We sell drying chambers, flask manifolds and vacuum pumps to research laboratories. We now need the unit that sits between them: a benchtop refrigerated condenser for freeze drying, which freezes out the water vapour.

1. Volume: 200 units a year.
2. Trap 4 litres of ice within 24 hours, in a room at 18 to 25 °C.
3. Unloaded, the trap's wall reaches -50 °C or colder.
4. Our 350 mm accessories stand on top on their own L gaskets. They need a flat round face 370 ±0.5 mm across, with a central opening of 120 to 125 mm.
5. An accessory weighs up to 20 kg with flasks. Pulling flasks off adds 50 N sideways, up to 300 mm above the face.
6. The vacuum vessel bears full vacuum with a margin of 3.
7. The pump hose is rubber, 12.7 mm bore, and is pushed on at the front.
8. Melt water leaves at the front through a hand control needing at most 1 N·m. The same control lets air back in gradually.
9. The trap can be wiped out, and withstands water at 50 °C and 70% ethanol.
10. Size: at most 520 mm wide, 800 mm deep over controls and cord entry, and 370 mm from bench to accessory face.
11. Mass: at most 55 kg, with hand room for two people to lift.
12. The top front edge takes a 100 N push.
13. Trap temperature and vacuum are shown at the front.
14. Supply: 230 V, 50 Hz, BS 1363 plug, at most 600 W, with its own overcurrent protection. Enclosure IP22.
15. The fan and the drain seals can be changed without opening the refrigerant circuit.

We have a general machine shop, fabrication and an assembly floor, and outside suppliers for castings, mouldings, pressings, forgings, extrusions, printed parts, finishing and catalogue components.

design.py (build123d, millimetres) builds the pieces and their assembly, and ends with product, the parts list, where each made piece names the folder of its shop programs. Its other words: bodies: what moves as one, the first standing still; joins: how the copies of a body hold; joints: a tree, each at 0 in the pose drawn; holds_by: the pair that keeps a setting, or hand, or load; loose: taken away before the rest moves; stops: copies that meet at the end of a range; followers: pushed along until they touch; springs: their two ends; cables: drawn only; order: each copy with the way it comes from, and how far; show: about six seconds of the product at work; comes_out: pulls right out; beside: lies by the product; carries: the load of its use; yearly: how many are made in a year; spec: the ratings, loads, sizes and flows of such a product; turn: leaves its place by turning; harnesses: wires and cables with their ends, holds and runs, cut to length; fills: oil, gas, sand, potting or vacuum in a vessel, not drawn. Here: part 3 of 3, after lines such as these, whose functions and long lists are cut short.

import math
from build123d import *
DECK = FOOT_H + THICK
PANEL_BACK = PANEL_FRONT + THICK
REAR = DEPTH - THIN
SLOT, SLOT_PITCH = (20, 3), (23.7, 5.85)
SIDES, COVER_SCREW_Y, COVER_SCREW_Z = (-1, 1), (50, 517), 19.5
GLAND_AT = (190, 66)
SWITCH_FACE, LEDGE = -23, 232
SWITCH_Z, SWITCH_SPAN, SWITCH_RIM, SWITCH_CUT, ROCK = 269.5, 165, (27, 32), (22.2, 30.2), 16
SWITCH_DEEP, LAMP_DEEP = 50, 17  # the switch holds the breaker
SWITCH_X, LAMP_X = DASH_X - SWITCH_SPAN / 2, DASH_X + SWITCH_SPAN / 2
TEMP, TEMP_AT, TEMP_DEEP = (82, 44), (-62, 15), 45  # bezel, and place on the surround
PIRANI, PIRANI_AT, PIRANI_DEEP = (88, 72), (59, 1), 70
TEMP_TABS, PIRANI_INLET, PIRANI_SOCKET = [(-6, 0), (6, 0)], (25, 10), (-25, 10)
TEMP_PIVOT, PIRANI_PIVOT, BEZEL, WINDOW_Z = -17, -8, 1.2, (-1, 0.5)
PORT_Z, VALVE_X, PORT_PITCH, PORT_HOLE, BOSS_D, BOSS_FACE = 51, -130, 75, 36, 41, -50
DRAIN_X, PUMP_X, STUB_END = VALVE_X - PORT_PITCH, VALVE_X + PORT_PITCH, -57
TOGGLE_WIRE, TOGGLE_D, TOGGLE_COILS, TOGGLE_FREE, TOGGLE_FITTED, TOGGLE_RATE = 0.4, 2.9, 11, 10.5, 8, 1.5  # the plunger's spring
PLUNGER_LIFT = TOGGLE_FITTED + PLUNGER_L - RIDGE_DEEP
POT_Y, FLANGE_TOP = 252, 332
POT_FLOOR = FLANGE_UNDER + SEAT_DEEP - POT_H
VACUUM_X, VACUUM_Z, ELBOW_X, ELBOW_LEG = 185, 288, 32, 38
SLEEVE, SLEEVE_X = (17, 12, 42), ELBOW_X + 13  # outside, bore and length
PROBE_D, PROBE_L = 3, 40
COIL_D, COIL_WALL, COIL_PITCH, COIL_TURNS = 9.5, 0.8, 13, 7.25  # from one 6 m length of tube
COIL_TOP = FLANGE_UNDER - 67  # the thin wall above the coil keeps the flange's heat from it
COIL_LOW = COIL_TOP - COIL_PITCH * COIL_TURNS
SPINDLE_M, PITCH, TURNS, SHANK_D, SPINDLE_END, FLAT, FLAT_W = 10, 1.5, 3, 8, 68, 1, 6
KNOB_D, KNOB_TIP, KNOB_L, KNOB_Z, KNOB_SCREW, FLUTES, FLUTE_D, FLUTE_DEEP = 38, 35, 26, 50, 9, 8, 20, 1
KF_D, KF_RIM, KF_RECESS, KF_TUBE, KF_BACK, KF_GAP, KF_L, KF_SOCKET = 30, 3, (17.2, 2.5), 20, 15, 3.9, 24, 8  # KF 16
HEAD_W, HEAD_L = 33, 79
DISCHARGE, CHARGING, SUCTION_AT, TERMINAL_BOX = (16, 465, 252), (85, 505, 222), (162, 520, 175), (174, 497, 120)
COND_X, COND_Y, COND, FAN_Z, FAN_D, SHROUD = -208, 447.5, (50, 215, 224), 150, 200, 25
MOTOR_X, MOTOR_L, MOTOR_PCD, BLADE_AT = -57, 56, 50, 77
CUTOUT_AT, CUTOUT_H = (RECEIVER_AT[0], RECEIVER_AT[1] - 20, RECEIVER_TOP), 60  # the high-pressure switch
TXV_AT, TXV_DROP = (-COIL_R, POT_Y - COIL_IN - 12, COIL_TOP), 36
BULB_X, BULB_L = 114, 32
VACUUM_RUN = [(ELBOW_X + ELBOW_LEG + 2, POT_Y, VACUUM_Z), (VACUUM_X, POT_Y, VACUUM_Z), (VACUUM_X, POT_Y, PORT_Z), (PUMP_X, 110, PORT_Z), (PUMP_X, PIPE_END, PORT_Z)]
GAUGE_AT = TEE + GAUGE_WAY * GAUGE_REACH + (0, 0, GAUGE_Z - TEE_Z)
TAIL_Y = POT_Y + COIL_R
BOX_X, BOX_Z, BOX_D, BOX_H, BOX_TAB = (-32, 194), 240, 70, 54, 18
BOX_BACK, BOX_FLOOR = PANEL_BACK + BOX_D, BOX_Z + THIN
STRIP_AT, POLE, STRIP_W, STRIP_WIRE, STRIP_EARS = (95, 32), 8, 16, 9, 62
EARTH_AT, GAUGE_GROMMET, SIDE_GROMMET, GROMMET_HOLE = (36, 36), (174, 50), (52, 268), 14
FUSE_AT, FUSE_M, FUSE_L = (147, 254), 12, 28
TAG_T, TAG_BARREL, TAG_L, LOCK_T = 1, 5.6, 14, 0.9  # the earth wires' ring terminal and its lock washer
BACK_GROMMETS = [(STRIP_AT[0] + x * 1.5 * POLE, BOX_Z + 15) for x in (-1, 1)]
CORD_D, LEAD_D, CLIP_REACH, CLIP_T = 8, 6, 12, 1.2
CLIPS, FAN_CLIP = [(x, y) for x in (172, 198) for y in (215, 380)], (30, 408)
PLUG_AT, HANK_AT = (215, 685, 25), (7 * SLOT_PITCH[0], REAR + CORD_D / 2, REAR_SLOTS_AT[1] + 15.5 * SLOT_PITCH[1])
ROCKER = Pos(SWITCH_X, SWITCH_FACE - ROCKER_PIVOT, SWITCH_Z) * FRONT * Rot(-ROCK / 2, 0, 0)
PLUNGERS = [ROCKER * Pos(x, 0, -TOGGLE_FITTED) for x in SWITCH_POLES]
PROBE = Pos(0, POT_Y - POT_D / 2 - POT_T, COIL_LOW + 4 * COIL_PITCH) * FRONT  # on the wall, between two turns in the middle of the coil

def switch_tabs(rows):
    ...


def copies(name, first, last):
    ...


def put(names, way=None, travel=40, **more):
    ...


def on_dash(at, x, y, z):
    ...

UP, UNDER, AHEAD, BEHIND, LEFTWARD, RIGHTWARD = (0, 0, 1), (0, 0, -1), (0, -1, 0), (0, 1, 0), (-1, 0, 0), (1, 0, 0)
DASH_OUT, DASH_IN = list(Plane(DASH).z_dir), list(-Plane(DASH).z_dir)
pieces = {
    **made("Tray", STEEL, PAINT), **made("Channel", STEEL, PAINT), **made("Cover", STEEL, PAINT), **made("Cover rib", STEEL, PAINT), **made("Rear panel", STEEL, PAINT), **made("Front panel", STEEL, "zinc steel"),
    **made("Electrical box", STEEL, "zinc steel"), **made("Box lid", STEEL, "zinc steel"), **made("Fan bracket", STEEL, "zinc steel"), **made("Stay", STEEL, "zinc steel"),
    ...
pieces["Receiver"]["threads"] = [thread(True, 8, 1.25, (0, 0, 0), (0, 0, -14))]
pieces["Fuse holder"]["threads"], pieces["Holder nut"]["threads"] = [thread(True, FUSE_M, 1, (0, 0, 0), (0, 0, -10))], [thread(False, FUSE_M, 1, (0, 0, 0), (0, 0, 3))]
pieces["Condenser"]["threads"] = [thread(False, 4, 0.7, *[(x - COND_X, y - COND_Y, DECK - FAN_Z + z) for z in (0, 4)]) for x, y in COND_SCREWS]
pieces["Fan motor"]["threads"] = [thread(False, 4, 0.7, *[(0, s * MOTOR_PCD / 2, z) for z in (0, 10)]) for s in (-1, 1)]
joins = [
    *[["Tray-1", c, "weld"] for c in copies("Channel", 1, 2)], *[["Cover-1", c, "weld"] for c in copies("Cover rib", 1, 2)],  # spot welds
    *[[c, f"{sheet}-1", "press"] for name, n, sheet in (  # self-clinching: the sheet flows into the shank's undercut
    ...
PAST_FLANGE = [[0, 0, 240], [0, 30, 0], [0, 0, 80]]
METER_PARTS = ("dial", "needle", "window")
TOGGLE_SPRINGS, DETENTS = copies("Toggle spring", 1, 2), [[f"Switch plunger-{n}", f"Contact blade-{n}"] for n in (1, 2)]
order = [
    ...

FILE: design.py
    put([*copies("Cable clip", 1, 4), "Lead clip-1"], UP, 10), put(copies("Clip screw", 1, 5), UP, 12),  # left slack until the cables are threaded through
    put("Condenser-1", LEFTWARD, 120), put(copies("Condenser screw", 1, 4), UNDER),
    put(["Compressor-1", *copies("Compressor grommet", 1, 4), *copies("Grommet sleeve", 1, 4)], path=[[-50, 0, 0], [0, 200, 0]]),
    put(copies("Spring washer", 5, 6), path=PAST_FLANGE), put(copies("Spring washer", 7, 8), UP), put(copies("Compressor screw", 1, 2), path=PAST_FLANGE), put(copies("Compressor screw", 3, 4), UP),
    put("Receiver-1", path=[[0, 0, 20], [-120, 0, 0]]), put("Receiver nut-1", UNDER),
    put("Valve line-1", path=[[0, 0, -20], [0, -150, 0]]), put("Filter drier-1", path=[[0, 0, 20], [0, -120, 0]]), put("Drier line-1", UP, 150),
    put("Liquid line-1", path=[[0, 0, 20], [-80, 0, 0]]), put("Pressure switch-1", UP, 150), put("Discharge line-1", UP, 100),
    put("Sensing bulb-1", path=[[0, 0, 100], [0, 250, 0]]), put("Bulb clip-1", in_place="opened"), put(["Suction lagging-1", "Valve lagging-1"], in_place="wound"),
    {"group": "fan", "steps": [put(["Fan motor-1", "Fan blade-1"]), put("Fan bracket-1", RIGHTWARD), put(copies("Motor screw", 1, 2), RIGHTWARD)]},
    put("@fan", path=[[14, 0, 0], [0, 250, 0]]), put(copies("Bracket screw", 1, 2), UP, 20),  # it comes out the same way, with the circuit left shut
    {"group": "box", "steps": [
        put("Electrical box-1"), put(copies("Box nut", 1, 2), UNDER), put(copies("Box nut", 3, 4), LEFTWARD, 20), put("Earth stud-1", UNDER),
        put("Terminal strip-1", UP, 70), put(copies("Strip screw", 1, 2), UP, 70), put(copies("Grommet", 1, 2), BEHIND), put("Grommet-3", UP, 70), put("Grommet-4", LEFTWARD),
        put("Fuse holder-1", BEHIND), put("Holder nut-1", AHEAD, 80)]},
    {"group": "front", "steps": [
        put("Front panel-1"), put(copies("Front nut", 1, 3), UP, 20), put(copies("Front nut", 4, 7), AHEAD), put("@box", BEHIND), put(copies("Box screw", 1, 4), BEHIND, 90)]},
    put("@front", AHEAD, 100), put(copies("Front screw", 1, 3), UNDER), put("Connector nut-1", AHEAD, 70),
    *[put(f"Stay-{i}", path=[[8 * s, 0, 0], [0, 25, 0], [40 * s, 0, 0]]) for i, s in enumerate(SIDES, 1)], put(copies("Stay screw", 1, 2), UNDER), put(copies("Stay screw", 3, 4), AHEAD),
    put("Fascia-1", AHEAD, 90), *[put(f"Fascia screw-{i}", path=[[0, 35, 0], [200 * s, 0, 0]]) for i, s in enumerate(SIDES, 1)], put(copies("Fascia screw", 3, 4), path=[[0, 35, 0], [0, 0, 50]]),
    put("Gauge surround-1", AHEAD, 70), put("Name label-1", AHEAD),
    {"group": "spindle", "steps": [put("Spindle-1"), put("Spindle O-ring-1", BEHIND), put("Seat washer-1", BEHIND), put("Retaining washer-1", BEHIND), put("Washer screw-1", BEHIND)]},
    put("@spindle", AHEAD, 110), put("Bonnet-1", AHEAD, 90),
    put([f"Temperature {p}-1" for p in ("meter", *METER_PARTS)], DASH_OUT, 100), put([f"Pirani {p}-1" for p in ("gauge", *METER_PARTS)], DASH_OUT, 120),
    put(["Fridge switch-1", "Rocker-1", *TOGGLE_SPRINGS, *DETENTS[0], *DETENTS[1]], AHEAD, 70), put(["Mains lamp-1", "Lamp lens-1"], AHEAD),
    put("Knob-1", AHEAD), put("Knob screw-1", UNDER, 20), put("Knob disc-1", AHEAD), put("Drain hose-1", AHEAD),
    {"group": "rear", "steps": [put("Rear panel-1"), put(copies("Rear nut", 1, 3), AHEAD), put(copies("Rear nut", 4, 6), UP, 20), put("Cord gland-1", BEHIND), put("Gland nut-1", AHEAD)]},
    put("@rear", BEHIND), put(copies("Rear screw", 1, 3), UNDER), put("Ring terminal-1", UP, 20), put("Mains plug-1", UP), put("Lock washer-1", UP, 20), put("Earth nut-1", UP, 20),
    put("Box lid-1", path=[[0, 5, 0], [0, 0, 10], [0, 16, 0], [300, 0, 0]]), put(copies("Lid screw", 1, 2), RIGHTWARD, 50), put(["Flange seal-1", "Front seal-1"], UP),
    {"group": "cover", "steps": [put("Cover-1"), put(copies("Cover rib", 1, 2), path=[[0, 0, -10], [0, -500, 0]]), put("Air baffle-1", path=[[30, 0, 0], [0, 0, -320]])]},
    put("@cover", UP, 320), put(copies("Cover screw", 1, 2), LEFTWARD), put(copies("Cover screw", 3, 4), RIGHTWARD), put(copies("Cover screw", 5, 7), BEHIND),
    {"group": "elbow", "steps": [put("Elbow-1"), put("Elbow sleeve-1", RIGHTWARD)]},
    put("@elbow", path=[[-45, 0, 0], [0, 0, 80]]), put("Red cap-1", AHEAD), put("Extension tube-1", UP),
]


def pole(n, side):
    """The mouth of pole n of the terminal strip: 1 and 2 are switched, 3 and 4 earth, 5 and 6 the supply."""
    return [STRIP_AT[0] + (n - 3.5) * POLE, STRIP_AT[1] + side * STRIP_W / 2, BOX_FLOOR + STRIP_WIRE]


def end(on, by, out, pins):
    return {"on": on, "by": by, "out": list(out), "pins": pins, "at": [sum(v) / len(pins) for v in zip(*pins.values())]}


def tabs(x, names, rows, deep):
    return {name: [x + dx, SWITCH_FACE + deep + 9, SWITCH_Z + dz] for name, (dx, dz) in zip(names, switch_tabs(rows))}


def clip_hold(n):
    return {"by": f"Cable clip-{n}", "at": [*CLIPS[n - 1], DECK + CLIP_T + CORD_D / 2], "along": BEHIND}


def mains_cable(size, d, a, b, live, neutral, amps):
    return {"kind": f"3x{size} mains cable", "d": d, "from": a, "to": b, "cores": [[live, "L", "L", "brown", amps], [neutral, "N", "N", "blue", amps], ["PE", "E", "E", "green-yellow", 0]]}


def entry(on, at, out):
    return {"on": on, "by": "lead", "at": list(at), "out": list(out), "pins": {pin: list(at) for pin in "LNE"}}


BOX_UNDER, SWITCH_TABS = TERMINAL_BOX[2] - 28, tabs(SWITCH_X, ("L1", "N1", "L", "N"), (-6, 6), SWITCH_DEEP)
(LOAD_X, GROMMET_Z), (CORD_X, _) = BACK_GROMMETS
harnesses = [
    {"name": "Cord", "after": "Mains plug-1",
     "ends": {"plug": entry("Mains plug-1", (PLUG_AT[0] - 11, PLUG_AT[1], 2 * PLUG_AT[2]), UP), "strip": end("Terminal strip-1", "ferrule", BEHIND, {"E": pole(4, 1), "N": pole(5, 1), "L": pole(6, 1)})},
     "holds": {"gland": {"by": "Cord gland-1", "at": [GLAND_AT[0], REAR + 10, GLAND_AT[1]], "along": BEHIND}, "c4": clip_hold(4), "c3": clip_hold(3),
               **{tie: {"tie": "Rear panel-1", "at": [*HANK_AT[:2], HANK_AT[2] - down * SLOT_PITCH[1]], "along": RIGHTWARD} for tie, down in (("t1", 0), ("t2", 3))}},
     "runs": [["plug", 315, [215, 660, 190], [225, 615, 262], "t2", 490, [130, 605, 225], [200, 635, 150], [262, 620, 180], [277, 600, 245], [235, 588, 292], "t1", 335, [110, 592, 230], [165, 640, 110], "gland"],
              ["gland", 220, "c4", 170, "c3", 365, [190, 150, 60], [150, 140, 170], [CORD_X, 100, GROMMET_Z - 5], [CORD_X, BOX_BACK, GROMMET_Z], "strip"]],
     "cables": [mains_cable(1.5, CORD_D, "plug", "strip", "L", "N", 3)]},
    {"name": "Compressor cable", "after": "Mains plug-1",
     "ends": {"motor": entry("Compressor-1", (TERMINAL_BOX[0] + 6, TERMINAL_BOX[1] - 10, BOX_UNDER), UNDER), "strip": end("Terminal strip-1", "ferrule", BEHIND, {"L": pole(1, 1), "N": pole(2, 1), "E": pole(3, 1)})},
     "holds": {"c2": clip_hold(2), "c1": clip_hold(1)},
     "runs": [["motor", 140, "c2", 170, "c1", 365, [172, 150, 60], [120, 135, 170], [LOAD_X, 100, GROMMET_Z - 5], [LOAD_X, BOX_BACK, GROMMET_Z], "strip"]],
     "cables": [mains_cable(1.5, CORD_D, "strip", "motor", "L2", "N1", 3)]},
    {"name": "Fan cable", "after": "Mains plug-1",
     "ends": {"box": entry("Compressor-1", (TERMINAL_BOX[0], TERMINAL_BOX[1] - 32, BOX_UNDER + 14), AHEAD), "fan": entry("Fan motor-1", (MOTOR_X - 8, COND_Y - 36, FAN_Z), AHEAD)},
     "holds": {"clip": {"by": "Lead clip-1", "at": [*FAN_CLIP, DECK + CLIP_T + LEAD_D / 2], "along": RIGHTWARD}},
     "runs": [["box", 208, [130, 408, 60], "clip", 184, "fan"]],
     "cables": [mains_cable(0.75, LEAD_D, "box", "fan", "L2", "N1", 0.2)]},
    {"name": "Panel loom", "after": "Mains plug-1",
     "ends": {"load": end("Terminal strip-1", "ferrule", AHEAD, {"N": pole(2, -1)}), "earth": end("Terminal strip-1", "ferrule", AHEAD, {"1": pole(3, -1), "2": pole(4, -1)}),
              "supply": end("Terminal strip-1", "ferrule", AHEAD, {"N": pole(5, -1), "L": pole(6, -1)}),
              "switch": end("Fridge switch-1", "spade 6.3", BEHIND, {pin: SWITCH_TABS[pin] for pin in ("N1", "L", "N")}), "lamp": end("Mains lamp-1", "spade 6.3", BEHIND, tabs(LAMP_X, "LN", (0,), LAMP_DEEP)),
              "fuse": end("Fuse holder-1", "solder", AHEAD, {pin: [FUSE_AT[0] + 3 * s, BOX_BACK - FUSE_L - 5, FUSE_AT[1]] for pin, s in zip("12", SIDES)}),
              "stud": {"on": "Earth stud-1", "drawn": "Ring terminal-1", "by": "ring M4", "at": [EARTH_AT[0] + TAG_L, EARTH_AT[1], BOX_FLOOR + TAG_BARREL / 2], "out": RIGHTWARD, "row": UP},
              "gauge": {"on": "Pirani gauge-1", "by": "Mini-Fit 2x1", "at": on_dash(PIRANI_AT, *PIRANI_INLET, -PIRANI_DEEP), "out": DASH_IN, "row": RIGHTWARD}},
     "holds": {"fork": {"at": [118, 20, 279], "along": RIGHTWARD}},
     "runs": [["load", 125, "switch"], ["supply", 145, "switch"], ["supply", 41, "fork"], ["fork", 48, "fuse"], ["fork", 60, "lamp"], ["earth", 90, "stud"],
              {"via": ["lamp", 170, [*GAUGE_GROMMET, BOX_Z], "gauge"], "cover": "sleeve"}],
     # the plug's fuse guards the 1.5 mm2 wires, the breaker all behind the switch, and the small fuse lamp and gauge
     "wires": [["L", "supply.L", "switch.L", "1.5 mm2 brown", 3], ["N", "supply.N", "switch.N", "1.5 mm2 blue", 3], ["N1", "switch.N1", "load.N", "1 mm2 blue", 3],
               ["L", "supply.L", "fuse.1", "1.5 mm2 brown", 0.1], ["LF", "fuse.2", "lamp.L", "0.75 mm2 brown", 0.1], ["N", "supply.N", "lamp.N", "0.75 mm2 blue", 0.1],
               ["LF", "lamp.L", "gauge.1", "0.75 mm2 brown", 0.1], ["N", "lamp.N", "gauge.2", "0.75 mm2 blue", 0.1],
               ["PE", "earth.1", "stud.1", "1.5 mm2 green-yellow"], ["PE", "earth.2", "stud.1", "1.5 mm2 green-yellow"]]},
    {"name": "Cut-out lead", "after": "Mains plug-1",
     "ends": {"cutout": {"on": "Pressure switch-1", "by": "lead", "at": [*CUTOUT_AT[:2], CUTOUT_AT[2] + CUTOUT_H], "out": UP, "pitch": 4, "row": RIGHTWARD},
              "switch": end("Fridge switch-1", "spade 6.3", BEHIND, {"L1": SWITCH_TABS["L1"]}), "load": end("Terminal strip-1", "ferrule", AHEAD, {"L": pole(1, -1)})},
     "holds": {"fork": {"at": [BOX_X[0] + 4, *SIDE_GROMMET], "along": RIGHTWARD}},
     "runs": [{"via": ["cutout", 200, [-160, 60, 298], [-110, 35, 280], [BOX_X[0] - 4, *SIDE_GROMMET], "fork"], "cover": "sleeve"}, ["fork", 32, "switch"], ["fork", 130, "load"]],
     "wires": [["L1", "switch.L1", "cutout.1", "1 mm2 brown", 3], ["L2", "cutout.2", "load.L", "1 mm2 black", 3]]},

    {"name": "Thermocouple lead", "after": "Mains plug-1",
     "ends": {"probe": {"on": "Thermocouple-1", "by": "lead", "at": list((PROBE * Pos(0, 0, PROBE_L)).position), "out": AHEAD, "pitch": 1.5, "row": RIGHTWARD},
              "meter": end("Temperature meter-1", "spade 6.3", DASH_IN, {pin: on_dash(TEMP_AT, *p, -TEMP_DEEP - 9) for pin, p in zip("12", TEMP_TABS)})},
     "runs": [["probe", 85, "meter"]],
     "cables": [{"kind": "2x0.25 type E thermocouple cable", "d": 3.5, "from": "probe", "to": "meter", "cores": [["TC+", "1", "1", "violet", 0.001], ["TC-", "2", "2", "white", 0.001]]}]},
    {"name": "Gauge lead", "after": "Mains plug-1",
     "ends": {"head": {"on": "Pirani head-1", "by": "RJ45", "at": list(GAUGE_AT + (0, -HEAD_W / 2, KF_GAP + HEAD_L - 14)), "out": AHEAD, "row": RIGHTWARD},
              "gauge": {"on": "Pirani gauge-1", "by": "RJ45", "at": on_dash(PIRANI_AT, *PIRANI_SOCKET, -PIRANI_DEEP), "out": DASH_IN, "row": RIGHTWARD}},
     "runs": [["head", 250, [193, 125, 235], [190, 112, 150], [150, 118, 118], "gauge"]],
     "cables": [{"kind": "gauge cable", "d": 4, "from": "head", "to": "gauge", "amps": 0.1}]},
]

OPEN, ON_PIPE = 360 * TURNS, SLEEVE_X + SLEEVE[2] - VACUUM_RUN[0][0]
KNOB_AT, CAP_AT = [VALVE_X, PANEL_BACK - KNOB_Z - KNOB_L / 2, PORT_Z], [PUMP_X, STUB_END + 6, PORT_Z]
ROCKER_AT, ELBOW_AT = [SWITCH_X, SWITCH_FACE - 5, SWITCH_Z], [ELBOW_X, POT_Y, VACUUM_Z + 18]


def act(name, joint, grip, at, by, curve, source="worked"):
    return {"act": name, "joint": joint, "from": curve[0][0], "to": curve[-1][0], "grip": grip, "at": at, "hold": "Tray-1", "by": by, "curve": curve, "source": source}


def fit(name, mate, on, at, by, curve):  # the hand grips the mate; "grip" names the piece that it goes on
    return {"act": name, "mate": mate, "grip": on, "at": at, "hold": "Tray-1", "by": by, "curve": curve, "source": "guessed"}


SEALS, SLEEVE_GRIP = [["Spindle O-ring-1", "Valve body-1"], ["Seat washer-1", "Valve body-1"]], [["Elbow sleeve-1", "Vacuum pipe-1"]]
CLICK = [[0, 8.7], [4, 8.4], [6, 4.8], [ROCK / 2, 1.6], [10, -1.3], [12, -4], [ROCK, -4.4]]  # past the ridge the rocker runs to its stop by itself
acts = [
    act("pull off the red cap", "cap", "Red cap-1", CAP_AT, [["Red cap-1", "Pump connector-1"]], [[0, 0], [0.5, 55], [2, 45], [20, 4], [23, 0], [30, 0]]),
    fit("push the pump hose onto the barb", "1/2 inch rubber vacuum hose", "Pump connector-1", CAP_AT, ["rubber stretched over the barb"], [[0, 0], [3, 10], [9, 50], [25, 60]]),
    act("turn the elbow down, away from the vapour", "elbow.turn", "Elbow-1", ELBOW_AT, SLEEVE_GRIP, [[0, 0], [3, 600], [10, 500], [180, 500]]),
    fit("push the extension tube onto the elbow, for over 2 litres of ice", "silicone extension tube", "Elbow-1", ELBOW_AT, ["rubber stretched over the barb"], [[0, 0], [15, 40], [20, 40]]),
    act("shut the drain", "drain", "Knob-1", KNOB_AT, SEALS, [[OPEN, 50], [120, 50], [60, 300], [0, 600]], "usual for a screw-down valve"),
    fit("set the drying chamber on the flange", "350 mm drying chamber with L gasket", "Flange-1", [0, POT_Y, FLANGE_TOP], ["weight"], [[0, 50], [50, 50]]),
    act("switch on", "fridge", "Rocker-1", [*ROCKER_AT[:2], SWITCH_Z - 8], TOGGLE_SPRINGS + DETENTS, CLICK),
    act("open the drain, to vent and to empty", "drain", "Knob-1", KNOB_AT, SEALS, [[0, 350], [60, 170], [120, 50], [OPEN, 50]], "usual for a screw-down valve"),
    act("switch off", "fridge", "Rocker-1", [*ROCKER_AT[:2], SWITCH_Z + 8], TOGGLE_SPRINGS + DETENTS, [[ROCK - angle, force] for angle, force in CLICK]),
    act("pull off the elbow to dry it", "elbow.slide", "Elbow-1", ELBOW_AT, SLEEVE_GRIP, [[0, 0], [0.5, 95], [2, 80], [ON_PIPE - 1, 6]]),
]
spec = {
    "size": [None, None, FLANGE_TOP], "grams": 45000, "volts": 230, "watts": 450,
    "mates": [["Gauge port-1", "KF 16"]],
    "wetted": [f"{name}-1" for name in ("Flange", "Pot", "Vacuum pipe", "Drain pipe", "Outlet pipe", "Valve body", "Spindle", "Seat washer", "Retaining washer", "Washer screw", "Spindle O-ring",
                                          "Pump connector", "Gauge pipe", "Gauge port", "Centring ring", "Centring seal", "Pirani head", "Elbow", "Elbow sleeve", "Extension tube", "Drain hose")],
    "meets": ["water", "ethanol"], "range_c": [-55, 50], "bar": 1,
    "loads": [{"in": "Pot-1", "bar": 1}, {"in": "Evaporator coil-1", "bar": 15}, {"in": "Discharge line-1", "bar": 25}, {"joint": "drain", "newton_metres": 1}],
    "flows": [
        {"of": "water", "bar": 1, "in": [0, POT_Y, POT_FLOOR - 4], "out": [DRAIN_X, STUB_END + 3, PORT_Z], "open": {"drain": OPEN}, "shut": {"drain": 0}, "bore": 3},
        {"of": "air", "bar": 1, "in": [ELBOW_X, POT_Y, VACUUM_Z + ELBOW_LEG - 3], "out": [PUMP_X, STUB_END - 0.5, PORT_Z], "bore": 8}],
    "acts": acts,
}
product = {
    "name": "Benchtop freeze dryer condenser unit",
    "yearly": 200,
    "pieces": pieces,
    "bodies": {
        "frame": ["Tray-1"], "spindle": ["Spindle-1", "Spindle O-ring-1", "Seat washer-1", "Retaining washer-1", "Washer screw-1", "Knob-1", "Knob screw-1", "Knob disc-1"],
        "rocker": ["Rocker-1", *TOGGLE_SPRINGS], "fan": ["Fan blade-1"], "temperature needle": ["Temperature needle-1"], "pressure needle": ["Pirani needle-1"],
        "elbow": ["Elbow-1", "Elbow sleeve-1"], "cap": ["Red cap-1"], "plunger 1": ["Switch plunger-1"], "plunger 2": ["Switch plunger-2"]},
    "joins": joins,
    "joints": [
        {"name": "drain", "type": "screw", "on": "frame", "moves": "spindle", "at": [VALVE_X, PANEL_BACK, PORT_Z], "axis": AHEAD, "pitch": PITCH, "range": [0, OPEN], "holds_by": ["Spindle O-ring-1", "Valve body-1"]},
        {"name": "fridge", "type": "hinge", "on": "frame", "moves": "rocker", "at": list(ROCKER.position), "axis": RIGHTWARD, "range": [0, ROCK], "holds_by": DETENTS[0]},
        *[{"name": f"plunger {n}", "type": "slide", "on": "rocker", "moves": f"plunger {n}", "at": list(place.position), "axis": list(Plane(place).z_dir), "range": [0, PLUNGER_LIFT]} for n, place in enumerate(PLUNGERS, 1)],
        {"name": "fan", "type": "hinge", "on": "frame", "moves": "fan", "at": [MOTOR_X - BLADE_AT, COND_Y, FAN_Z], "axis": LEFTWARD},
        {"name": "temperature", "type": "hinge", "on": "frame", "moves": "temperature needle", "at": on_dash(TEMP_AT, 0, TEMP_PIVOT, -5), "axis": DASH_OUT, "range": [-50, 64], "holds_by": "load"},
        {"name": "pressure", "type": "hinge", "on": "frame", "moves": "pressure needle", "at": on_dash(PIRANI_AT, 0, PIRANI_PIVOT, -5), "axis": DASH_OUT, "range": [0, 224], "holds_by": "load"},
        # the elbow comes off the pipe 1 mm past this slide, and is then lifted out through the port
        {"name": "elbow", "type": "turn-slide", "on": "frame", "moves": "elbow", "at": [VACUUM_RUN[0][0] + ON_PIPE / 2, POT_Y, VACUUM_Z], "axis": LEFTWARD,
         "range": {"slide": [0, ON_PIPE - 1], "turn": [-180, 180]}, "comes_out": True, "holds_by": ["Elbow sleeve-1", "Vacuum pipe-1"]},
        {"name": "cap", "type": "slide", "on": "frame", "moves": "cap", "at": [PUMP_X, STUB_END, PORT_Z], "axis": AHEAD, "range": [0, 30], "loose": True, "holds_by": ["Red cap-1", "Pump connector-1"]}],
    "stops": [{"joint": "drain", "at": 0, "between": ["Spindle-1", "Valve body-1"]}, {"joint": "drain", "at": OPEN, "between": ["Spindle-1", "Bonnet-1"]},
              *[{"joint": "fridge", "at": angle, "between": ["Rocker-1", "Fridge switch-1"]} for angle in (0, ROCK)]],
    "followers": [{"joint": f"plunger {n}", "between": pair, "toward": -1} for n, pair in enumerate(DETENTS, 1)],
    "springs": [{"copy": f"Toggle spring-{n}", "from": [f"plunger {n}", list(place.position)], "to": ["rocker", list((place * Pos(0, 0, TOGGLE_FITTED)).position)]} for n, place in enumerate(PLUNGERS, 1)],
    "order": order,
    "harnesses": harnesses,
    "cables": [{"d": 2, "finish": "copper", "through": [
        ["frame", [*TXV_AT[:2], COIL_TOP + 29], UP], ["frame", [-135, 122, 302], LEFTWARD], ["frame", [-180, 170, 300], BEHIND], ["frame", [-180, 335, 300], BEHIND], ["frame", [0, 410, 300], RIGHTWARD],
        ["frame", [150, 378, 200], UNDER], ["frame", [BULB_X + BULB_L / 2, TAIL_Y, COIL_LOW + COIL_D], LEFTWARD]]}],
    "spec": spec,
    "show": [
        {"move": {"cap": 30, "elbow.turn": 180}, "seconds": 0.8}, {"move": {"fridge": ROCK}, "seconds": 0.4}, {"light": True, "seconds": 0.3},
        {"move": {"fan": 1440, "temperature": 42}, "seconds": 1.5, "steady": True}, {"move": {"fan": 2880, "pressure": 180}, "seconds": 1.5, "steady": True},
        {"move": {"drain": OPEN, "pressure": 0, "fan": 4320}, "seconds": 1.7}],
    "fills": [{"in": "Receiver-1", "of": "refrigerant gas R452A", "litres": 0.45}],  # 0.5 kg, as liquid
    "beside": ["Extension tube-1"],
    "carries": [{"on": ["Flange-1"], "newtons": 200}],
}
